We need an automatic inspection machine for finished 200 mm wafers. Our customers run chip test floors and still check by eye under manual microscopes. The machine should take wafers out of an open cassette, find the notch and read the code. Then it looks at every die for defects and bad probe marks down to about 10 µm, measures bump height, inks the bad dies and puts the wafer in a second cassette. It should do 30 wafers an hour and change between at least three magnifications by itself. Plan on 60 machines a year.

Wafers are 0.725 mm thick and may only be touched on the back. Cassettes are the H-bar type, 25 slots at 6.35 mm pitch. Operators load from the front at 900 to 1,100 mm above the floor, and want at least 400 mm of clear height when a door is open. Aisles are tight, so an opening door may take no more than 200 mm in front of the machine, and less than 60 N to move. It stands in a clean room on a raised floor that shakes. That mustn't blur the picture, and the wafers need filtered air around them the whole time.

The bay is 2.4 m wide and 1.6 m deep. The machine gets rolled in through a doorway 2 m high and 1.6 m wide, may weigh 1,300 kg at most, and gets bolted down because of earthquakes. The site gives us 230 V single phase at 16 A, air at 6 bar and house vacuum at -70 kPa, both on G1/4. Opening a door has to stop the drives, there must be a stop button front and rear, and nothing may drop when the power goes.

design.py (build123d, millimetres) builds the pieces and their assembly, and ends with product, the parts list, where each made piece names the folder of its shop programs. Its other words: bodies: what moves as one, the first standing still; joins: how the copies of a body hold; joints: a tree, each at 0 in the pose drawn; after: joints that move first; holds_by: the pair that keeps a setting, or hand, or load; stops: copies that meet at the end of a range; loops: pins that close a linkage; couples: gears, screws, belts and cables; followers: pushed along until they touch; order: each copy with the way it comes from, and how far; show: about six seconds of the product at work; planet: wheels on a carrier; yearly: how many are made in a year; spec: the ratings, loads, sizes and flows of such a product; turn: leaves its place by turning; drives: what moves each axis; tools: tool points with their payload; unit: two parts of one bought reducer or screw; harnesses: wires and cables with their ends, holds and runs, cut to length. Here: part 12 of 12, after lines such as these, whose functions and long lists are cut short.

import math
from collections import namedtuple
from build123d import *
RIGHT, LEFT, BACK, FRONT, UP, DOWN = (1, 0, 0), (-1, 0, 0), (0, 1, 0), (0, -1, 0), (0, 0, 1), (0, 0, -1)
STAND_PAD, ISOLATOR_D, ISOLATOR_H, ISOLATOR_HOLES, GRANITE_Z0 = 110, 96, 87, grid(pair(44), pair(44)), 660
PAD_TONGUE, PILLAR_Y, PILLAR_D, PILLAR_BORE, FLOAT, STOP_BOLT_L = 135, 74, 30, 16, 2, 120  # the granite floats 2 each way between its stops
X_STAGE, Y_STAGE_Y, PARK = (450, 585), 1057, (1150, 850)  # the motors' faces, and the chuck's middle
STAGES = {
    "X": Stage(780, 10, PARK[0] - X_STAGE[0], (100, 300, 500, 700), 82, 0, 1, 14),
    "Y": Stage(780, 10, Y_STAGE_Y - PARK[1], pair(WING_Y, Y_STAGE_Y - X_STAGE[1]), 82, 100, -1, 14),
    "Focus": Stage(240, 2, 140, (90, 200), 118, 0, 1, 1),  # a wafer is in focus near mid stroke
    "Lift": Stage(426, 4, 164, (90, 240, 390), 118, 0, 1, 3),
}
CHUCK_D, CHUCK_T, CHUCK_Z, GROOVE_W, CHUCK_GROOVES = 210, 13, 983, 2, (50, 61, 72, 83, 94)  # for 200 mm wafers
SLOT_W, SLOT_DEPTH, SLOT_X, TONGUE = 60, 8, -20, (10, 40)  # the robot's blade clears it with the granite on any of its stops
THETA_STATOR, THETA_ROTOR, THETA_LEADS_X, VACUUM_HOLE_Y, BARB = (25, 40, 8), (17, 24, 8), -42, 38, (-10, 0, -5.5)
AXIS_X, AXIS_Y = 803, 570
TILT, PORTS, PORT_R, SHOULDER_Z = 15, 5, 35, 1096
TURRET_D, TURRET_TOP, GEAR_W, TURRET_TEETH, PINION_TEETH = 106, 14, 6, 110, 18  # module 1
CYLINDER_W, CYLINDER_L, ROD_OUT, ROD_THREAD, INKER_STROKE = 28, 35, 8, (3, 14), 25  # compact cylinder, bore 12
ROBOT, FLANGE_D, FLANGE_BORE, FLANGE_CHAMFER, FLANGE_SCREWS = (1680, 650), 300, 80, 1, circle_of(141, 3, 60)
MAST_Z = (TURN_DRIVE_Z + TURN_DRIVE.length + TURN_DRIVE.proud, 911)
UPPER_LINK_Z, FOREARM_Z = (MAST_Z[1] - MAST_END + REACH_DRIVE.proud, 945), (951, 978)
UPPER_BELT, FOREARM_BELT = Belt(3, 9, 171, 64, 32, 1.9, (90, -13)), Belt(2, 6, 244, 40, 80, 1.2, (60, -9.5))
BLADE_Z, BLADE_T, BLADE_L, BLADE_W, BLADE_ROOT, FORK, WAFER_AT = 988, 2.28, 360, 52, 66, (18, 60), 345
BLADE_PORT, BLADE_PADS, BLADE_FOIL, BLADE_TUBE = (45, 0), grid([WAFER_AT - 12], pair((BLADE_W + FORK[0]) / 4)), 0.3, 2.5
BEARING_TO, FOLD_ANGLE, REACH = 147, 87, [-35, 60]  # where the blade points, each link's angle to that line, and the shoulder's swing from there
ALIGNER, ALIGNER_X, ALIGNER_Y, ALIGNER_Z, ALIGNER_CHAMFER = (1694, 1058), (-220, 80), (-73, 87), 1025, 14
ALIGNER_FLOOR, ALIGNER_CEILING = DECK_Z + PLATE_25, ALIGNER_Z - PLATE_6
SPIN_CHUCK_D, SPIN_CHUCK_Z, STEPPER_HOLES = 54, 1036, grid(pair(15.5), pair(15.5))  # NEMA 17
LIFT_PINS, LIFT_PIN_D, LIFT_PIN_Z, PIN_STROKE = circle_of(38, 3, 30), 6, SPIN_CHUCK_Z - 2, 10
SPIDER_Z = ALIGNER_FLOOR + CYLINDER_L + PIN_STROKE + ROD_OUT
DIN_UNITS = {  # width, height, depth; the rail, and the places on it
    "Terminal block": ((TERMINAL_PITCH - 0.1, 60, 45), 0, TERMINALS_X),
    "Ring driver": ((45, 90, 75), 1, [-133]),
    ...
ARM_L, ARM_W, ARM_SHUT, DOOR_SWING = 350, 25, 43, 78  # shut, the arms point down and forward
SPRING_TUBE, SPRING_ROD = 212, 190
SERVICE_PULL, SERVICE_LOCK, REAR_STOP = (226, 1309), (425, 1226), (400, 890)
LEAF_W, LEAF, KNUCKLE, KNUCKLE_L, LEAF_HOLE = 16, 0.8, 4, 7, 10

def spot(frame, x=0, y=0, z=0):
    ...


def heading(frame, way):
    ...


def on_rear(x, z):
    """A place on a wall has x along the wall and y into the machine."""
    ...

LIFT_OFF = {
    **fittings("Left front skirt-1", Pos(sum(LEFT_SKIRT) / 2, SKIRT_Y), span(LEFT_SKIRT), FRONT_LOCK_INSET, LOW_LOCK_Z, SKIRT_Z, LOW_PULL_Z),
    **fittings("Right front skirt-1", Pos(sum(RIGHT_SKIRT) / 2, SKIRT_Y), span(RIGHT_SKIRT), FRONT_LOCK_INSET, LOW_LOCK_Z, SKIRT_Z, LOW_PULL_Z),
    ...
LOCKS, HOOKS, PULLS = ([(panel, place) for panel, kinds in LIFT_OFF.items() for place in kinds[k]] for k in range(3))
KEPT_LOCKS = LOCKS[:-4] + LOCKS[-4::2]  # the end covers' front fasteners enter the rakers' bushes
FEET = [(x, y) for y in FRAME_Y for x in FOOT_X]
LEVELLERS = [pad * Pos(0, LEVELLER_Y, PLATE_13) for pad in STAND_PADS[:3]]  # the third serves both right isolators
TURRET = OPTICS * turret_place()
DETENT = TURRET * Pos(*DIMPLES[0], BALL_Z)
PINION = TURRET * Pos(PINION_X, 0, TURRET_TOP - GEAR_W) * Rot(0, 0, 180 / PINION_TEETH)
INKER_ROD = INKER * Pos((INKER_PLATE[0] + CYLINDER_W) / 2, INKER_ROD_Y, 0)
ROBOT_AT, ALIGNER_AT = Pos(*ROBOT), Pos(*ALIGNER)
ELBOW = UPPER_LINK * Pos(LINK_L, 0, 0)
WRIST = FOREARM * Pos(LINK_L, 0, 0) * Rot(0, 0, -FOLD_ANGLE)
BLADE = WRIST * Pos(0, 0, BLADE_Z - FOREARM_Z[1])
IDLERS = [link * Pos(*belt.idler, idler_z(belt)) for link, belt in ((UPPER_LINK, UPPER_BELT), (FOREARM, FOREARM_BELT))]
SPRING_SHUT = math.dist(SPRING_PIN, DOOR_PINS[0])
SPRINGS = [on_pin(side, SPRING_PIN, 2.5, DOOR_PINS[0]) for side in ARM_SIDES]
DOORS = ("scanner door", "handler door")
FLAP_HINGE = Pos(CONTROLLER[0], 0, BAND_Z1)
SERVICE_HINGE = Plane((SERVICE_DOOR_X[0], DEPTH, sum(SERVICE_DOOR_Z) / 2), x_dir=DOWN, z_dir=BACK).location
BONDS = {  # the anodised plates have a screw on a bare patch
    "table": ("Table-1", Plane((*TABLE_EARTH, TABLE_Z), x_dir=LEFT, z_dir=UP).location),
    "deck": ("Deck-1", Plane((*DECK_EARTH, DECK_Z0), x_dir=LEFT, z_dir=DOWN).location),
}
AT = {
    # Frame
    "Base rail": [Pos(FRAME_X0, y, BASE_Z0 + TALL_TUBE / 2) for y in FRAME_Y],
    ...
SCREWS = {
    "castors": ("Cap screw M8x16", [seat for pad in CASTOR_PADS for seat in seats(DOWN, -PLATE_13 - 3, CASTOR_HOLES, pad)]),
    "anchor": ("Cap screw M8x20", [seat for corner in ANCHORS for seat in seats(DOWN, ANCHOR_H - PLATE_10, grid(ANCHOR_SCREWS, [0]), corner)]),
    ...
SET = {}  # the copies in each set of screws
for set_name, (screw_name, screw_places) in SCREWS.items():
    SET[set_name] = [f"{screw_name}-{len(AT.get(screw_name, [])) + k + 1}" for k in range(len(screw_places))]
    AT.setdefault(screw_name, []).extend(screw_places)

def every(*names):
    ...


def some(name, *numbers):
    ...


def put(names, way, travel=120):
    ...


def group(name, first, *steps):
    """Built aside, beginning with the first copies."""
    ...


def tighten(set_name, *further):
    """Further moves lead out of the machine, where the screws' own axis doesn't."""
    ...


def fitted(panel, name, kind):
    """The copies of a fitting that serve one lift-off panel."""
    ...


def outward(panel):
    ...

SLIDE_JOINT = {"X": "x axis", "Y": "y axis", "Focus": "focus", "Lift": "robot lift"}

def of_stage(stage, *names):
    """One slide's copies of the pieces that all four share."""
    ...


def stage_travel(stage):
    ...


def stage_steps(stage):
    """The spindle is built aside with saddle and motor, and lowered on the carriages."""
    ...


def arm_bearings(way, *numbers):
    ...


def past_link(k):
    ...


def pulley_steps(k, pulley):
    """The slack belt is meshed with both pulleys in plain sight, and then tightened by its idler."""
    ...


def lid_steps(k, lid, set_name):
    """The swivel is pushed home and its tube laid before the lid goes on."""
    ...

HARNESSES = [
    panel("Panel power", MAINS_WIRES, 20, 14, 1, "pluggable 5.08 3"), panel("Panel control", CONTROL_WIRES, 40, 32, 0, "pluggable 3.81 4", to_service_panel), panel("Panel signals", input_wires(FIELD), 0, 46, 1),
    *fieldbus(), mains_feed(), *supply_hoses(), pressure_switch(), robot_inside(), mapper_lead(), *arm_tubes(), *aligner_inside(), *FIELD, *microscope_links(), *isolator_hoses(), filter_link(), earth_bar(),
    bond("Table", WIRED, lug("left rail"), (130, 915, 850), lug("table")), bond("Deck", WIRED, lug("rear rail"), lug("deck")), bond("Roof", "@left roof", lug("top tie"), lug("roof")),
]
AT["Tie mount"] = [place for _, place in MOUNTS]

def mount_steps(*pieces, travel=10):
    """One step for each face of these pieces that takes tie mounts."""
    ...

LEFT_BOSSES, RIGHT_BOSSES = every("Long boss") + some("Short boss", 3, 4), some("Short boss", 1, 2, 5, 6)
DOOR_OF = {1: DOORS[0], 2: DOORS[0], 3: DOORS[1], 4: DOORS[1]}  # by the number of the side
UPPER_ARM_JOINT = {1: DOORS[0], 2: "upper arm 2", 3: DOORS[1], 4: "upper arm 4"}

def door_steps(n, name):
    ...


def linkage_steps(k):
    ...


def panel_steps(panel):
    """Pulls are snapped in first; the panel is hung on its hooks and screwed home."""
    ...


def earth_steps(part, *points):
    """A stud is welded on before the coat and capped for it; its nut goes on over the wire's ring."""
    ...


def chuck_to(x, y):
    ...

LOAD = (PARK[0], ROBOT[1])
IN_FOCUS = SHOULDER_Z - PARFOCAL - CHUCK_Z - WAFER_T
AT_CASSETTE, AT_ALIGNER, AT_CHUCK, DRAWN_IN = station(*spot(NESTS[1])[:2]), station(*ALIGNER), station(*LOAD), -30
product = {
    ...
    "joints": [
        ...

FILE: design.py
        {"name": "detent", "type": "slide", "on": "Focus saddle", "moves": "detent ball", "at": spot(DETENT), "axis": heading(TURRET, UP), "range": [-0.1, 0.9]},
        {"name": "inker", "type": "slide", "on": "frame", "moves": "inker", "at": spot(INKER_ROD), "axis": DOWN, "range": [0, INKER_STROKE]},
        # The robot turns with its blade drawn in; the belts keep the blade on a line through its axis
        {"name": "robot turn", "type": "hinge", "on": "Lift saddle", "moves": "mast", "at": [*ROBOT, MAST_Z[0]], "axis": UP, "range": [-150, 190], "after": {"robot reach": -30}},
        {"name": "robot reach", "type": "hinge", "on": "mast", "moves": "upper link", "at": [*ROBOT, UPPER_LINK_Z[0]], "axis": UP, "range": REACH},
        {"name": "elbow", "type": "hinge", "on": "upper link", "moves": "forearm", "at": spot(ELBOW), "axis": DOWN, "range": [2 * angle for angle in REACH]},
        {"name": "wrist", "type": "hinge", "on": "forearm", "moves": "blade", "at": spot(WRIST), "axis": UP, "range": REACH},
        *[{"name": f"idler {k}", "type": "hinge", "on": link, "moves": f"idler {k}", "at": spot(IDLERS[k - 1]), "axis": UP} for k, link in ((1, "upper link"), (2, "forearm"))],
        {"name": "aligner spin", "type": "hinge", "on": "frame", "moves": "spin chuck", "at": [*ALIGNER, ALIGNER_CEILING], "axis": UP},
        {"name": "aligner pins", "type": "slide", "on": "frame", "moves": "lift pins", "at": [*ALIGNER, SPIDER_Z], "axis": UP, "range": [0, PIN_STROKE]},
        # Each door rises on two parallelograms
        *[{"name": UPPER_ARM_JOINT[k], "type": "hinge", "on": "frame", "moves": f"upper arm {k}", "at": spot(AT["Door arm"][k + 3]), "axis": LEFT,
           **({"range": [0, DOOR_SWING], "holds_by": [f"Gas spring tube-{k}", f"Gas spring rod-{k}"]} if k % 2 else {})} for k in DOOR_OF],
        *[{"name": f"lower arm {k}", "type": "hinge", "on": "frame", "moves": f"lower arm {k}", "at": spot(AT["Door arm"][k - 1]), "axis": LEFT} for k in DOOR_OF],
        *[{"name": f"{DOOR_OF[k]} pin", "type": "hinge", "on": f"upper arm {k}", "moves": DOOR_OF[k], "at": spot(AT["Door arm"][k + 3], ARM_L), "axis": LEFT} for k in (1, 3)],
        *[{"name": f"spring eye {k}", "type": "hinge", "on": "frame", "moves": f"spring tube {k}", "at": spot(SPRINGS[k - 1]), "axis": LEFT} for k in DOOR_OF],
        *[{"name": f"spring stroke {k}", "type": "slide", "on": f"spring tube {k}", "moves": f"spring rod {k}", "at": spot(SPRINGS[k - 1], SPRING_TUBE), "axis": heading(SPRINGS[k - 1], RIGHT),
           "range": [0, round(385 - SPRING_SHUT)]} for k in DOOR_OF],
        {"name": "flap", "type": "hinge", "on": "frame", "moves": "flap", "at": spot(FLAP_HINGE, z=KNUCKLE / 2), "axis": LEFT, "range": [0, 140], "holds_by": "hand"},
        {"name": "service door", "type": "hinge", "on": "frame", "moves": "service door", "at": spot(SERVICE_HINGE, z=KNUCKLE / 2), "axis": UP, "range": [0, 174], "after": {"service latch": 90}},
        {"name": "service latch", "type": "hinge", "on": "service door", "moves": "service latch", "at": spot(on_rear(*SERVICE_LOCK)), "axis": BACK, "range": [0, 90], "holds_by": ["Lock barrel-1", "Lock plug-1"]},
        {"name": "main switch", "type": "hinge", "on": "frame", "moves": "switch handle", "at": spot(AT["Main switch"][0], y=3), "axis": BACK, "range": [0, 90], "holds_by": every("Main switch", "Main switch handle")},
    ],
    "stops": [
        *[{"joint": SLIDE_JOINT[stage], "at": end, "between": of_stage(stage, "Saddle", buffer)} for stage in STAGES for end, buffer in zip(stage_travel(stage), ("Long buffer", "Short buffer"))],
        *[{"joint": DOOR_OF[k], "at": 0, "between": [skin, f"Door rest-{k}"]} for k, skin in ((1, "Scanner door skin-1"), (3, "Handler door skin-1"))],
        *[{"joint": DOOR_OF[k], "at": DOOR_SWING, "between": [f"Door arm-{k + 4}", f"Arm buffer-{k}"]} for k in (1, 3)],
        {"joint": "flap", "at": 0, "between": ["Flap-1", "Left front band-1"]},
        {"joint": "service door", "at": 0, "between": ["Service door-1", "Door stop-1"]},
    ],
    "loops": [
        *[{"between": [f"lower arm {k}", DOOR_OF[k]], "at": spot(AT["Door arm"][k - 1], ARM_L), "axis": LEFT} for k in DOOR_OF],
        *[{"between": [f"upper arm {k}", DOOR_OF[k]], "at": spot(AT["Door arm"][k + 3], ARM_L), "axis": LEFT} for k in (2, 4)],
        *[{"between": [f"spring rod {k}", DOOR_OF[k]], "at": spot(SPRINGS[k - 1], SPRING_SHUT), "axis": LEFT} for k in DOOR_OF],
    ],

    "couples": [
        *[{"follows": f"{stage} screw", "drive": SLIDE_JOINT[stage], "ratio": -360 / STAGES[stage].lead, "between": every(f"{stage} screw", f"{stage} nut"), "unit": True} for stage in STAGES],
        {"follows": "pinion", "drive": "turret", "ratio": -TURRET_TEETH / PINION_TEETH, "between": ["Pinion-1", "Turret-1"]},
        {"follows": "elbow", "drive": "robot reach", "ratio": UPPER_BELT.near / UPPER_BELT.far, "between": ["Elbow pulley-1", "Mast cap-1"], "belt": "Upper belt-1", "planet": True},
        {"follows": "wrist", "drive": "elbow", "ratio": FOREARM_BELT.near / FOREARM_BELT.far, "between": ["Wrist pulley-1", "Elbow neck-1"], "belt": "Forearm belt-1", "planet": True},
    ],
    "followers": [{"joint": "detent", "between": ["Detent ball-1", "Index plate-1"], "toward": -1}],
    "drives": [
        # 0.32 N m, three times that for a moment, through a screw that passes on nine tenths
        *[{"joint": SLIDE_JOINT[stage], "by": every(f"{stage} motor", f"{stage} motor shaft"), "rated": 1800 / STAGES[stage].lead, "peak": 5400 / STAGES[stage].lead, "speed": speed, "brake": brake}
          for stage, speed, brake in (("X", 500, False), ("Y", 500, False), ("Focus", 50, True), ("Lift", 200, True))],
        {"joint": "theta", "by": every("Theta stator", "Theta rotor"), "rated": 0.1, "peak": 0.3, "speed": 30, "brake": False},
        {"joint": "turret", "by": every("Turret motor", "Turret motor shaft"), "rated": 1.4, "peak": 2.8, "speed": 88, "brake": False},
        {"joint": "inker", "by": every("Inker cylinder", "Inker rod"), "rated": 51, "peak": 68, "speed": 100, "brake": False},
        {"joint": "robot turn", "by": every("Turn drive", "Turn drive output"), "rated": 10, "peak": 25, "speed": 180, "brake": False},
        {"joint": "robot reach", "by": every("Reach drive", "Reach drive output"), "rated": 3.5, "peak": 8, "speed": 120, "brake": False},
        {"joint": "aligner spin", "by": every("Spin motor", "Spin motor shaft"), "rated": 0.3, "peak": 0.42, "speed": 360, "brake": False},
        {"joint": "aligner pins", "by": every("Pin cylinder", "Pin rod"), "rated": 51, "peak": 68, "speed": 30, "brake": False},
    ],
    "tools": [
        {"on": "Chuck-1", "at": [*PARK, CHUCK_Z], "payload_kg": 0.2},
        {"on": "Blade-1", "at": spot(BLADE, WAFER_AT, z=BLADE_T), "payload_kg": 0.2},
    ],
    # 230 V, 16 A: mains inlet, main switch beside it, terminal block, main breaker, line filter, then three 6 A branches:
    #   1. computer 400 W, two filter units of 70 W;
    #   2. control supply, 24 V 10 A, with eight fused outputs;
    #   3. through both contactors: four servo drives, the drive supply, 48 V 5 A, and the flash lamp, 150 W.
    # Each of LINES is a cable from its terminal block through the troughs to its load. Motor, encoder and network cables and the fibres plug into their units.
    # The computer feeds camera and flash monitor through their links.
    # Safety relay, two channels: on/off button, both stop buttons, three door switches. It drops both contactors, the drives' torque and the turret's 24 V, and the brakes close.
    # No wafer is handed over unless the pressure switch and the three float sensors show that the granite floats level.
    # Earth: each 230 V line has its earth core, and the steel covers are bonded by their screws, which bear on bare rings.
    # Air, 6 bar: left bulkhead, regulator, valves 1 (inker) and 2 (prealigner pins), distributor; from there the ink valve, and three levelling valves to the four isolators.
    # Vacuum, -70 kPa: right bulkhead, valves 3 (chuck), 4 (blade) and 5 (prealigner chuck).
    "harnesses": HARNESSES,
    "order": [
        # Frame
        {"put": ["Base rail-1"]},
        put(every("Base tie"), UP),
        put("Base rail-2", BACK),
        put(every("Foot pad", "Anchor pad", "Castor pad"), DOWN),
        put(every("Front post", "Rear post", "Side post", "Stand", "Shelf post", "Lamp rail"), UP),
        put(every("Shelf rail"), FRONT),
        put(every("Stand pad", "Rear mid rail"), UP),
        put(every("Left mid rail", "Bay mid rail", "Right mid rail"), FRONT),
        put(every("Side mid rail"), UP, 250),
        put(every("Upper post", "Wide post"), UP),
        put(every("Deck beam"), UP, 800),
        put(every("Front waist rail", "Partition leg"), UP),
        put(every("Side waist rail", "Hood sill", "Partition sill"), UP, 650),
        put(every("Raker", "Rear top rail"), UP),
        put(every("Top tie", "Seam tie"), UP),
        put("Front top rail-1", FRONT),
        *[put(fitted(panel, "Keeper", KEPT_LOCKS) + fitted(panel, "Hook", HOOKS), outward(panel)) for panel in LIFT_OFF],
        put(LEFT_BOSSES + some("Strut lug", 1, 3) + ["Raker bush-2"], RIGHT, 40),
        put(RIGHT_BOSSES + some("Strut lug", 2, 4) + ["Raker bush-1"], LEFT, 40),
        put(["Long strut post-1", "Short strut post-2"], RIGHT, 40),
        put(some("Short strut post", 1, 3), LEFT, 40),
        put(every("Stop pillar"), UP, 20),
        *earth_steps("stud", "frame", "rear rail", "left rail", "top tie"),
        put(every("Castor"), DOWN),
        tighten("castors"),
        *[step for k in range(1, len(FEET) + 1) for step in ({"group": f"foot {k}", "steps": [{"put": [f"Levelling foot-{k}"]}, put(f"Foot nut-{k}", UP)]}, put(f"@foot {k}", DOWN))],
        put(every("Anchor bracket"), DOWN),
        tighten("anchor"),
        *mount_steps("Base rail", "Rear mid rail", "Wide post"),
        *mount_steps("Seam tie", travel=100),
        # Isolators, computer bay, granite, left trough, table and computer
        {"put": every("Isolator"), "path": [[0, 0, 5], [-1400, 0, 0]]},
        tighten("isolators", [0, 0, 90], [-1400, 0, 0]),
        *[put([f"Levelling valve-{k}", f"Valve lever-{k}"], RIGHT, 100) for k in range(1, len(LEVELLERS) + 1)],
        tighten("levelling valves", [-1400, 0, 0]),
        {"put": every("Float sensor"), "path": [[0, 0, ISOLATOR_H + 5], [-1400, 0, 0]]},
        tighten("float sensors", [-1400, 0, 0]),
        *mount_steps("Stand pad"),
        group("bay", "Shelf-1", put(every("Bay wall"), UP), tighten("bay walls"), put(every("Bay guide"), UP), tighten("bay guide 1"), tighten("bay guide 2")),
        {"put": ["@bay"], "path": [[0, 0, 22], [0, -950, 0]]},
        tighten("shelf"),
        put("Heat shield-1", UP, 1200),
        tighten("heat shield"),
        group("granite", "Granite-1", put(every("Granite insert"), UP, 40), put(some("Large insert", 1, 2, 3, 4), DOWN, 40), put(some("Large insert", 5, 6), FRONT, 40), put(some("Large insert", 7, 8), BACK, 40)),
        {"put": ["@granite"], "path": [[0, 0, 5], [-100, 0, 0], [0, 240, 0], [0, 0, 340], [-1400, 0, 0]]},
        *[{"put": some("Stop bolt", k, k + 1), "path": [[0, 0, -STOP_BOLT_L - 10], [out, 0, 0]]} for k, out in ((1, -400), (3, 1000))],
        {"put": ["Left trough-1"], "path": [[3, 0, 0], [0, 0, -110], [0, 1250, 0]]},
        tighten("left trough", [0, 0, 100], [-200, 0, 0]),
        put("Trough grommet-5", UP, 20),
        *mount_steps("Left trough"),
        put("Table-1", LEFT, 1300),
        put(every("Table spacer"), UP, 25),
        tighten("table"),
        put("Table jack-1", UP, 40),
        put("Flange nut-1", UP, 40),
        *mount_steps("Table"),
        put("Computer-1", FRONT, 950),
        tighten("computer"),
        # Bridge with focus slide, microscope and inker
        group("turret", "Turret-1", *[put([f"Turret bearing outer-{k}", f"Turret bearing inner-{k}"], heading(TURRET, DOWN)) for k in (2, 1)],
              put("Index plate-1", heading(TURRET, UP)), tighten("index plate")),
        group("splitter", "Splitter holder-1", put("Light trap-1", FRONT), put("Beam splitter-1", UP), put("Field lens-1", FRONT)),
        group("illuminator", "Illuminator-1", put("Fold mirror-1", UP), put("@splitter", BACK), put("Long set screw-1", RIGHT)),
        group("camera tube", "Camera tube-1", put("Tube lens-1", DOWN)),
        group("lamp tube", "Lamp tube-1", put("Field stop-1", DOWN), tighten("field stop"), put("Collector lens-1", DOWN)),
        group("microscope", "Optics plate-1", put("@illuminator", FRONT), put("Pen clamp-1", FRONT), tighten("illuminator"), put("Height pen-1", DOWN), tighten("pen clamp"),
              put("@camera tube", UP), put("Camera clamp-1", UP), tighten("camera tube"), put("Camera-1", UP), put("Turret housing-1", heading(TURRET, DOWN)), tighten("turret housing"),
              put(every("Turret motor", "Turret motor shaft"), heading(TURRET, UP), 30), tighten("turret motor"), put("Pinion-1", heading(TURRET, DOWN)), put("Set screw-1", heading(PINION, RIGHT)),
              put("@turret", heading(TURRET, DOWN)), put(every("Turret cap", "Gear tray"), heading(TURRET, DOWN)), tighten("turret"), tighten("gear tray"),
              put(every("Detent", "Detent ball"), heading(TURRET, UP), 20), *[put(objective, heading(place, DOWN)) for objective, place in zip(every("Objective"), AT["Objective"])]),
        group("inker cylinder", every("Inker cylinder", "Inker rod"), put("Cartridge holder-1", DOWN), tighten("cartridge holder")),
        group("inker", "Inker plate-1", put("Pump hanger-1", BACK), tighten("pump hanger"), tighten("inker rim"), put("Ink pump-1", FRONT), tighten("ink pump"),
              put("@inker cylinder", RIGHT), tighten("inker cylinder"), put("Ink cartridge-1", DOWN), tighten("cartridge")),
        group("bridge", "Bridge-1", *stage_steps("Focus"), put("@microscope", FRONT), tighten("optics plate"),
              put(every("Lamp cheek"), FRONT), tighten("lamp cheek 1"), tighten("lamp cheek 2"), put("@lamp tube", UP, 20), put("Lamp bar-1", UP, 20), tighten("lamp bar"),
              tighten("bar end 1"), tighten("bar end 2"), put("Guide ferrule-1", UP), tighten("ferrule"), put(every("Flash monitor", "Turret driver"), FRONT), tighten("flash monitor"), tighten("turret driver"),
              group("ring", "Ring arm-1", put("Ring light-1", DOWN), tighten("ring light")), put("@ring", DOWN), tighten("ring arm"),
              put("Inker arm-1", FRONT), tighten("inker arm"), put("@inker", FRONT), tighten("inker plate")),
        # Wafer stage
        group("riser", "Riser-1", put(every("Riser insert"), UP, 30)),
        put("@riser", UP, 30),
        put("X chain tray-1", UP, 30),
        tighten("X tray"),
        *mount_steps("X chain tray"),
        *stage_steps("X"),
        {"put": ["@bridge"], "path": [[0, 0, 70], [300, 0, 0], [0, 900, 0]]},
        tighten("bridge"),
        *stage_steps("Y"),
        put("Theta base-1", UP, 700),
        tighten("theta"),
        group("chains", "Y chain tray-1", *mount_steps("Y chain tray"), put([*every("Y chain", "Chain post"), "Cable bush-4"], UP), tighten("Y chain", [0, 0, 15], [-60, 0, 0]), put("X chain-1", LEFT), tighten("X chain")),
        {"put": ["@chains"], "path": [[-105, 0, 0], [0, 0, 100], [0, 1100, 0]]},
        tighten("Y tray", [0, 0, 300], [0, 1100, 0]),
        {"put": ["X chain bracket-1"], "path": [[0, 0, 30], [0, 400, 0]]},
        put("Y chain bracket-1", UP),
        tighten("X chain foot", [0, 0, 35], [0, 400, 0]),
        tighten("Y chain head"),
        put(every("Theta stator", "Target bracket"), UP),
        tighten("target"),
        group("theta ring", "Theta ring-1", put("Theta stop pin-1", DOWN), put(every("Theta bearing outer", "Theta bearing inner"), UP), put("Theta scale-1", LEFT)),
        put("@theta ring", UP),
        put(every("Theta clamp", "Theta head"), UP),
        tighten("theta clamp"),
        tighten("theta head"),
        group("hub", "Theta hub-1", put(["Theta rotor-1", "Chuck elbow-1"], DOWN), put("Hub seal-1", UP)),
        put("@hub", UP),
        tighten("theta hub"),
        put(every("Chuck", "Target"), UP),
        tighten("chuck"),
        {"put": ["Flash lamp-1"], "path": [[0, 0, 5], [-400, 0, 0]]},
        tighten("flash lamp", [0, 0, 130], [-400, 0, 0]),
        # Handler
        put("Deck-1", RIGHT, 850),
        tighten("deck"),
        group("elbow shaft", "Elbow shaft-1", put(["Forearm dowel-1", "Set screw-5"], UP)),
        group("elbow", "Elbow neck-1", *arm_bearings(DOWN, 2, 1), put("@elbow shaft", UP)),
        group("upper link", "Upper link-1", *mount_steps("Upper link"), put("Corner block-1", DOWN), put("Upper belt-1", DOWN)),
        group("forearm", "Forearm-1", *mount_steps("Forearm"), *arm_bearings(UP, 3, 4), put("Wrist shaft-1", UP), put("Forearm belt-1", DOWN), put("@elbow", DOWN), tighten("forearm"),
              *pulley_steps(2, "Wrist pulley-1"), *lid_steps(2, "Forearm lid", "forearm lid")),
        group("blade", "Blade-1", put("Blade cover-1", DOWN), put("Blade seal-1", UP), put("Blade block-1", UP), tighten("blade block"),
              put(some("Set screw", 2, 3, 4), UP)),
        group("carriage", "Lift carriage-1", put("Lift shelf-1", FRONT), tighten("lift shelf"), put("Loom bracket-1", DOWN), tighten("loom bracket 1")),
        group("robot floor", "Robot floor-1", put(["Robot socket-1", "Tube fitting-2"], DOWN), tighten("robot socket"), put("Fitting nut-2", UP)),
        group("mast", every("Turn drive", "Turn drive output"), put("Mast foot-1", UP), tighten("turn output"), put("Mast-1", UP),
              *[put(screw, heading(seat, UP)) for screw, seat in zip(SET["mast foot"], SCREWS["mast foot"][1])],
              group("mast cap", "Mast cap-1", put(every("Reach drive", "Reach drive output"), DOWN), tighten("reach drive"), put("Loom bracket-2", DOWN), tighten("loom bracket 2")), put("@mast cap", UP), tighten("mast cap")),
        group("robot", "Robot spine-1", *stage_steps("Lift"), put("@carriage", FRONT), tighten("lift carriage"), put("@mast", FRONT), tighten("turn drive"), *mount_steps("Lift base"),
              put("Robot flange-1", UP), tighten("spine top"), put(every("Tie stud"), DOWN, 600), put(every("Tie rod"), DOWN, 600),
              put("Robot can-1", DOWN, 600), put("@robot floor", DOWN), tighten("spine foot"), tighten("tie rods"),
              put("@upper link", UP), tighten("shoulder"), put("@forearm", UP), tighten("elbow neck", [0, 0, -25], past_link(1)),
              *pulley_steps(1, "Elbow pulley-1"), *lid_steps(1, "Upper link lid", "upper lid"), put("@blade", UP), put("Mapper-1", UP), tighten("mapper")),
        {**put("@robot", UP, 1350), "turn": {"at": spot(ROBOT_AT), "axis": list(UP), "angle": -45}},
        tighten("robot"),
        group("lift pins", "Spider-1", put(every("Lift pin"), UP), tighten("lift pins")),
        group("aligner top", "Aligner top-1", put(every("Spin motor", "Spin motor shaft"), DOWN), tighten("spin motor"), put(every("Spin chuck", "Edge sensor"), UP), tighten("edge sensor"),
              group("vacuum cap", "Vacuum cap-1", put("Shaft seal-1", UP), put("Barb elbow-1", DOWN)), put("@vacuum cap", DOWN), tighten("vacuum cap")),
        group("aligner", "Aligner base-1", put(every("Aligner end"), UP), put(every("Pin cylinder", "Pin rod"), UP), tighten("aligner base"), *mount_steps("Aligner base"),
              put("Rod nut-1", UP), put("@lift pins", UP), put("@aligner top", UP), tighten("aligner top"),
              put("Aligner front-1", FRONT), put([*every("Aligner socket"), "Tube fitting-1"], FRONT), tighten("aligner front"), {"put": ["Fitting nut-1"], "path": [[0, 16, 0], [-60, 0, 0], [0, 200, 0]]},
              put("Aligner back-1", BACK), tighten("aligner back")),
        group("reader", "Reader plate-1", put(every("Code camera", "Spot arm"), FRONT), tighten("reader heads"), tighten("reader locks"),
              put("Spot sensor-1", DOWN), tighten("spot clamp"), put("Reader post-1", BACK), tighten("reader plate")),
        put("@aligner", BACK, 320),
        put("@reader", BACK, 250),
        put(some("Cable bush", 1, 2, 3), UP, 30),
        put(every("Nest post"), UP, 150),
        put(every("Cassette plate"), UP, 40),
        put(every("Nest washer"), UP, 20),
        tighten("cassette plates"),
        put(every("Nest switch"), UP, 40),
        tighten("under deck", [20, 0, 0], [0, 0, -200], [800, 0, 0]),
        # Electrics and supplies
        *[step for trough, grommets in (("Rear trough", (1, 2, 3)), ("Handler trough", (4,))) for step in (
            group(trough.lower(), every(trough), *mount_steps(trough), put(some("Trough grommet", *grommets), UP, 20)), {"put": [f"@{trough.lower()}"], "path": [[0, -10, 0], [0, 0, -110], [1950, 0, 0]]})],
        tighten("rear trough", [0, -130, 0], [0, 0, -150], [2000, 0, 0]),
        group("electrics", "Gear plate-1", put("Cabinet floor-1", DOWN), put("Cabinet lid-1", UP), put(some("Trough grommet", 6, 7), UP, 20), *mount_steps("Gear plate", "Cabinet floor", "Cabinet lid"),
              *earth_steps("stud", "rail", "gear plate"), put(every("DIN rail", "Wire duct", "Servo drive", "Multi-axis drive"), BACK, 200),
              tighten("rows"), tighten("drives"), *[put(block_copy, BACK, 200) for block_copy in every("Terminal block")],
              put(every(*list(DIN_UNITS)[1:]), BACK, 200), *mount_steps("Control supply"), put(every("Duct cover"), BACK, 200)),
        put("@electrics", BACK, 250),
        tighten("gear plate 1"),
        tighten("gear plate 2"),
        group("supplies", "Supply plate-1", *earth_steps("stud", "inlet", "cable"), put(every("Board standoff", "Mains inlet", "Bulkhead"), BACK),
              put(every("Main switch", "Main switch handle"), BACK), tighten("mains inlet"), *mount_steps("Supply plate"),
              put(every("Bulkhead nut", "Regulator", "Valve island", "Air distributor", "Trigger board"), FRONT), tighten("supply units"), tighten("trigger board"), *earth_steps("nut", "inlet")),
        {"put": ["@supplies"], "path": [[0, -30, 0], [1400, 0, 0]]},
        tighten("supply plate", [0, -80, 0], [1400, 0, 0]),
        *mount_steps("Rear post", "Front post", "Side post", "Base tie", "Front waist rail", "Stand", "Granite", "Bridge", "Lamp bar", "Camera", "Inker arm", "Theta base", "Deck", "Reader post"),
        put(every("Frame duct"), RIGHT),
        *mount_steps("Frame duct", travel=60),
        put(every("Panel spacer"), BACK),
        {"put": ["Cord grip-1"], "path": [[0, 0, 6], [0, 250, 0]]},
        tighten("cord grip", [0, 0, 10], [0, 250, 0]),
        *earth_steps("nut", "cable", "rail", "gear plate", "frame", "rear rail", "left rail"),
        *[tighten(f"{plate} earth") for plate in BONDS],
        # Bands, hood and doors
        {"group": "control band", "steps": [
            {"put": ["Left front band-1"]}, put("Band strip-1", BACK), put(["Inker controller-1", "Stop guard-1"], FRONT, 150), put(every("Power button", "On key", "Off key"), FRONT), put("Stop button-1", FRONT),
            put(some("Button nut", 1, 2), BACK), tighten("controller")]},
        put("@control band", FRONT, 200),
        put("Right front band-1", FRONT),
        group("left band", "Left side band-1", put("Band web-1", RIGHT)),
        put("@left band", LEFT),
        group("right band", "Right side band-1", put("Band web-2", LEFT)),
        put("@right band", RIGHT),
        tighten("front bands"),
        tighten("left band"),
        tighten("right band"),
        put(every("Door rest"), UP, 20),
        put(every("Arm buffer"), DOWN, 20),
        put("Door seal-1", FRONT),
        *[step for k, door in enumerate(DOORS) for step in (put(f"Door switch-{k + 1}", UP), tighten(f"{door} switch"))],
        {"group": "hood", "steps": [{"put": ["Hood skin-1"]}, put("Hood rib-1", LEFT), put("Hood rib-2", RIGHT), put("Hood cheek-1", LEFT)]},
        put("@hood", FRONT, 500),
        tighten("left rib", [0, 100, 0], [0, 0, 600]),
        tighten("right rib"),
        *door_steps(1, "Scanner"),
        *door_steps(2, "Handler"),
        *[step for k in DOOR_OF for step in linkage_steps(k)],
        # Roof, service panel and lift-off panels
        group("left roof", "Left roof-1", *earth_steps("stud", "roof")),
        put("@left roof", UP),
        *earth_steps("nut", "top tie", "roof"),
        put("Right roof-1", UP),
        put("Trough grommet-8", UP, 20),
        tighten("roofs"),
        put(every("Filter gasket"), UP),
        put(every("Filter unit"), UP),
        tighten("filters", [0, 0, -50], [-2000, 0, 0]),
        put("Filter box-1", UP, 220),
        tighten("filter box"),
        {"group": "service panel", "steps": [
            {"put": ["Service panel-1"]}, put(every("Door stop"), FRONT), put("Service door-1", BACK), put(every("Hinge strip", "Interlock stud"), FRONT),
            *earth_steps("stud", "door"), *earth_steps("nut", "door"), *mount_steps("Service door"), put(["Door switch-3", "Door magnet-3"], FRONT), put(every("Interlock nut"), FRONT), put(["Rating plate-1", "Stop guard-2"], BACK),
            put(every("Service hinge", "Service hinge leaf"), BACK), tighten("service hinge"), tighten("service door"),
            put(every("Fan"), FRONT), put(every("Fan guard") + every("Flush pull")[-1:] + ["Stop button-2"], BACK), tighten("fans"),
            put(every("Lock barrel", "Lock plug"), BACK), put(["Lock nut-1", "Button nut-3"], FRONT), put("Lock cam-1", FRONT), tighten("lock cam")]},
        put("@service panel", BACK),
        tighten("service panel"),
        *[step for panel in LIFT_OFF for step in panel_steps(panel)],
        put("Button guard-1", FRONT),
        tighten("button guard"),
        put(every("Flap hinge", "Flap hinge leaf"), FRONT),
        tighten("flap hinge"),
        put("Flap-1", FRONT),
        tighten("flap"),
    ],
    "show": [
        {"move": {"scanner door": DOOR_SWING, "handler door": DOOR_SWING, "robot reach": DRAWN_IN}, "seconds": 0.9},
        {"move": {"robot turn": AT_CASSETTE[0], "robot lift": 150}, "seconds": 0.6},
        {"move": {"robot reach": AT_CASSETTE[1]}, "seconds": 0.3},
        {"move": {"robot reach": DRAWN_IN}, "seconds": 0.3},
        {"move": {"robot turn": AT_ALIGNER[0], "robot lift": SPIN_CHUCK_Z + 3 - BLADE_Z}, "seconds": 0.6},
        {"move": {"robot reach": AT_ALIGNER[1], "aligner pins": PIN_STROKE}, "seconds": 0.3},
        {"move": {"robot reach": DRAWN_IN, "aligner pins": 0, "aligner spin": 180}, "seconds": 0.4},
        {"move": {"robot turn": AT_CHUCK[0], "robot lift": 0, **chuck_to(*LOAD)}, "seconds": 0.4},
        {"move": {"robot reach": AT_CHUCK[1]}, "seconds": 0.4},
        {"move": {"robot lift": CHUCK_Z - (SLOT_DEPTH + BLADE_T) / 2 - BLADE_Z}, "seconds": 0.15},
        {"move": {"robot reach": 0}, "seconds": 0.25},
        {"move": {**chuck_to(AXIS_X - 100, AXIS_Y), "theta": 3, "turret": 360 / PORTS, "focus": IN_FOCUS, "robot lift": 0}, "seconds": 0.8},
        {"move": chuck_to(AXIS_X + 100, AXIS_Y), "seconds": 0.4},
        {"move": chuck_to(AXIS_X + 80, AXIS_Y - 60), "seconds": 0.15},
        {"move": chuck_to(AXIS_X - 80, AXIS_Y - 60), "seconds": 0.35},
        {"move": {"inker": INKER_STROKE, "focus": 0}, "seconds": 0.25},
        {"move": {"inker": 0, "theta": 0, **chuck_to(*PARK), "scanner door": 0, "handler door": 0}, "seconds": 0.9},
    ],
    "spec": {
        "grams": 1000000, "wafer": 200, "volts": 230, "watts": 1800, "bar": 6,
        "mates": [["Chuck-1", "wafer chuck 200", [*PARK, CHUCK_Z], list(UP)]],
        # The vacuum's ways from the wafer's back to the tubes: stage chuck, blade and prealigner chuck
        "flows": [{"of": "air", "bar": 0.7, "in": mouth, "out": tube, "bore": 1.5} for mouth, tube in (
            (spot(AT["Chuck"][0], 0, VACUUM_HOLE_Y, -2), spot(AT["Chuck elbow"][0] * Pos(*BARB), 1)),
            (spot(BLADE, *BLADE_PADS[0], 1.5), spot(AT["Blade block"][0], 32, 0, 3.5)),
            (spot(AT["Spin chuck"][0], z=-1.5), spot(AT["Barb elbow"][0] * Pos(*BARB), 1)))],
    },
}
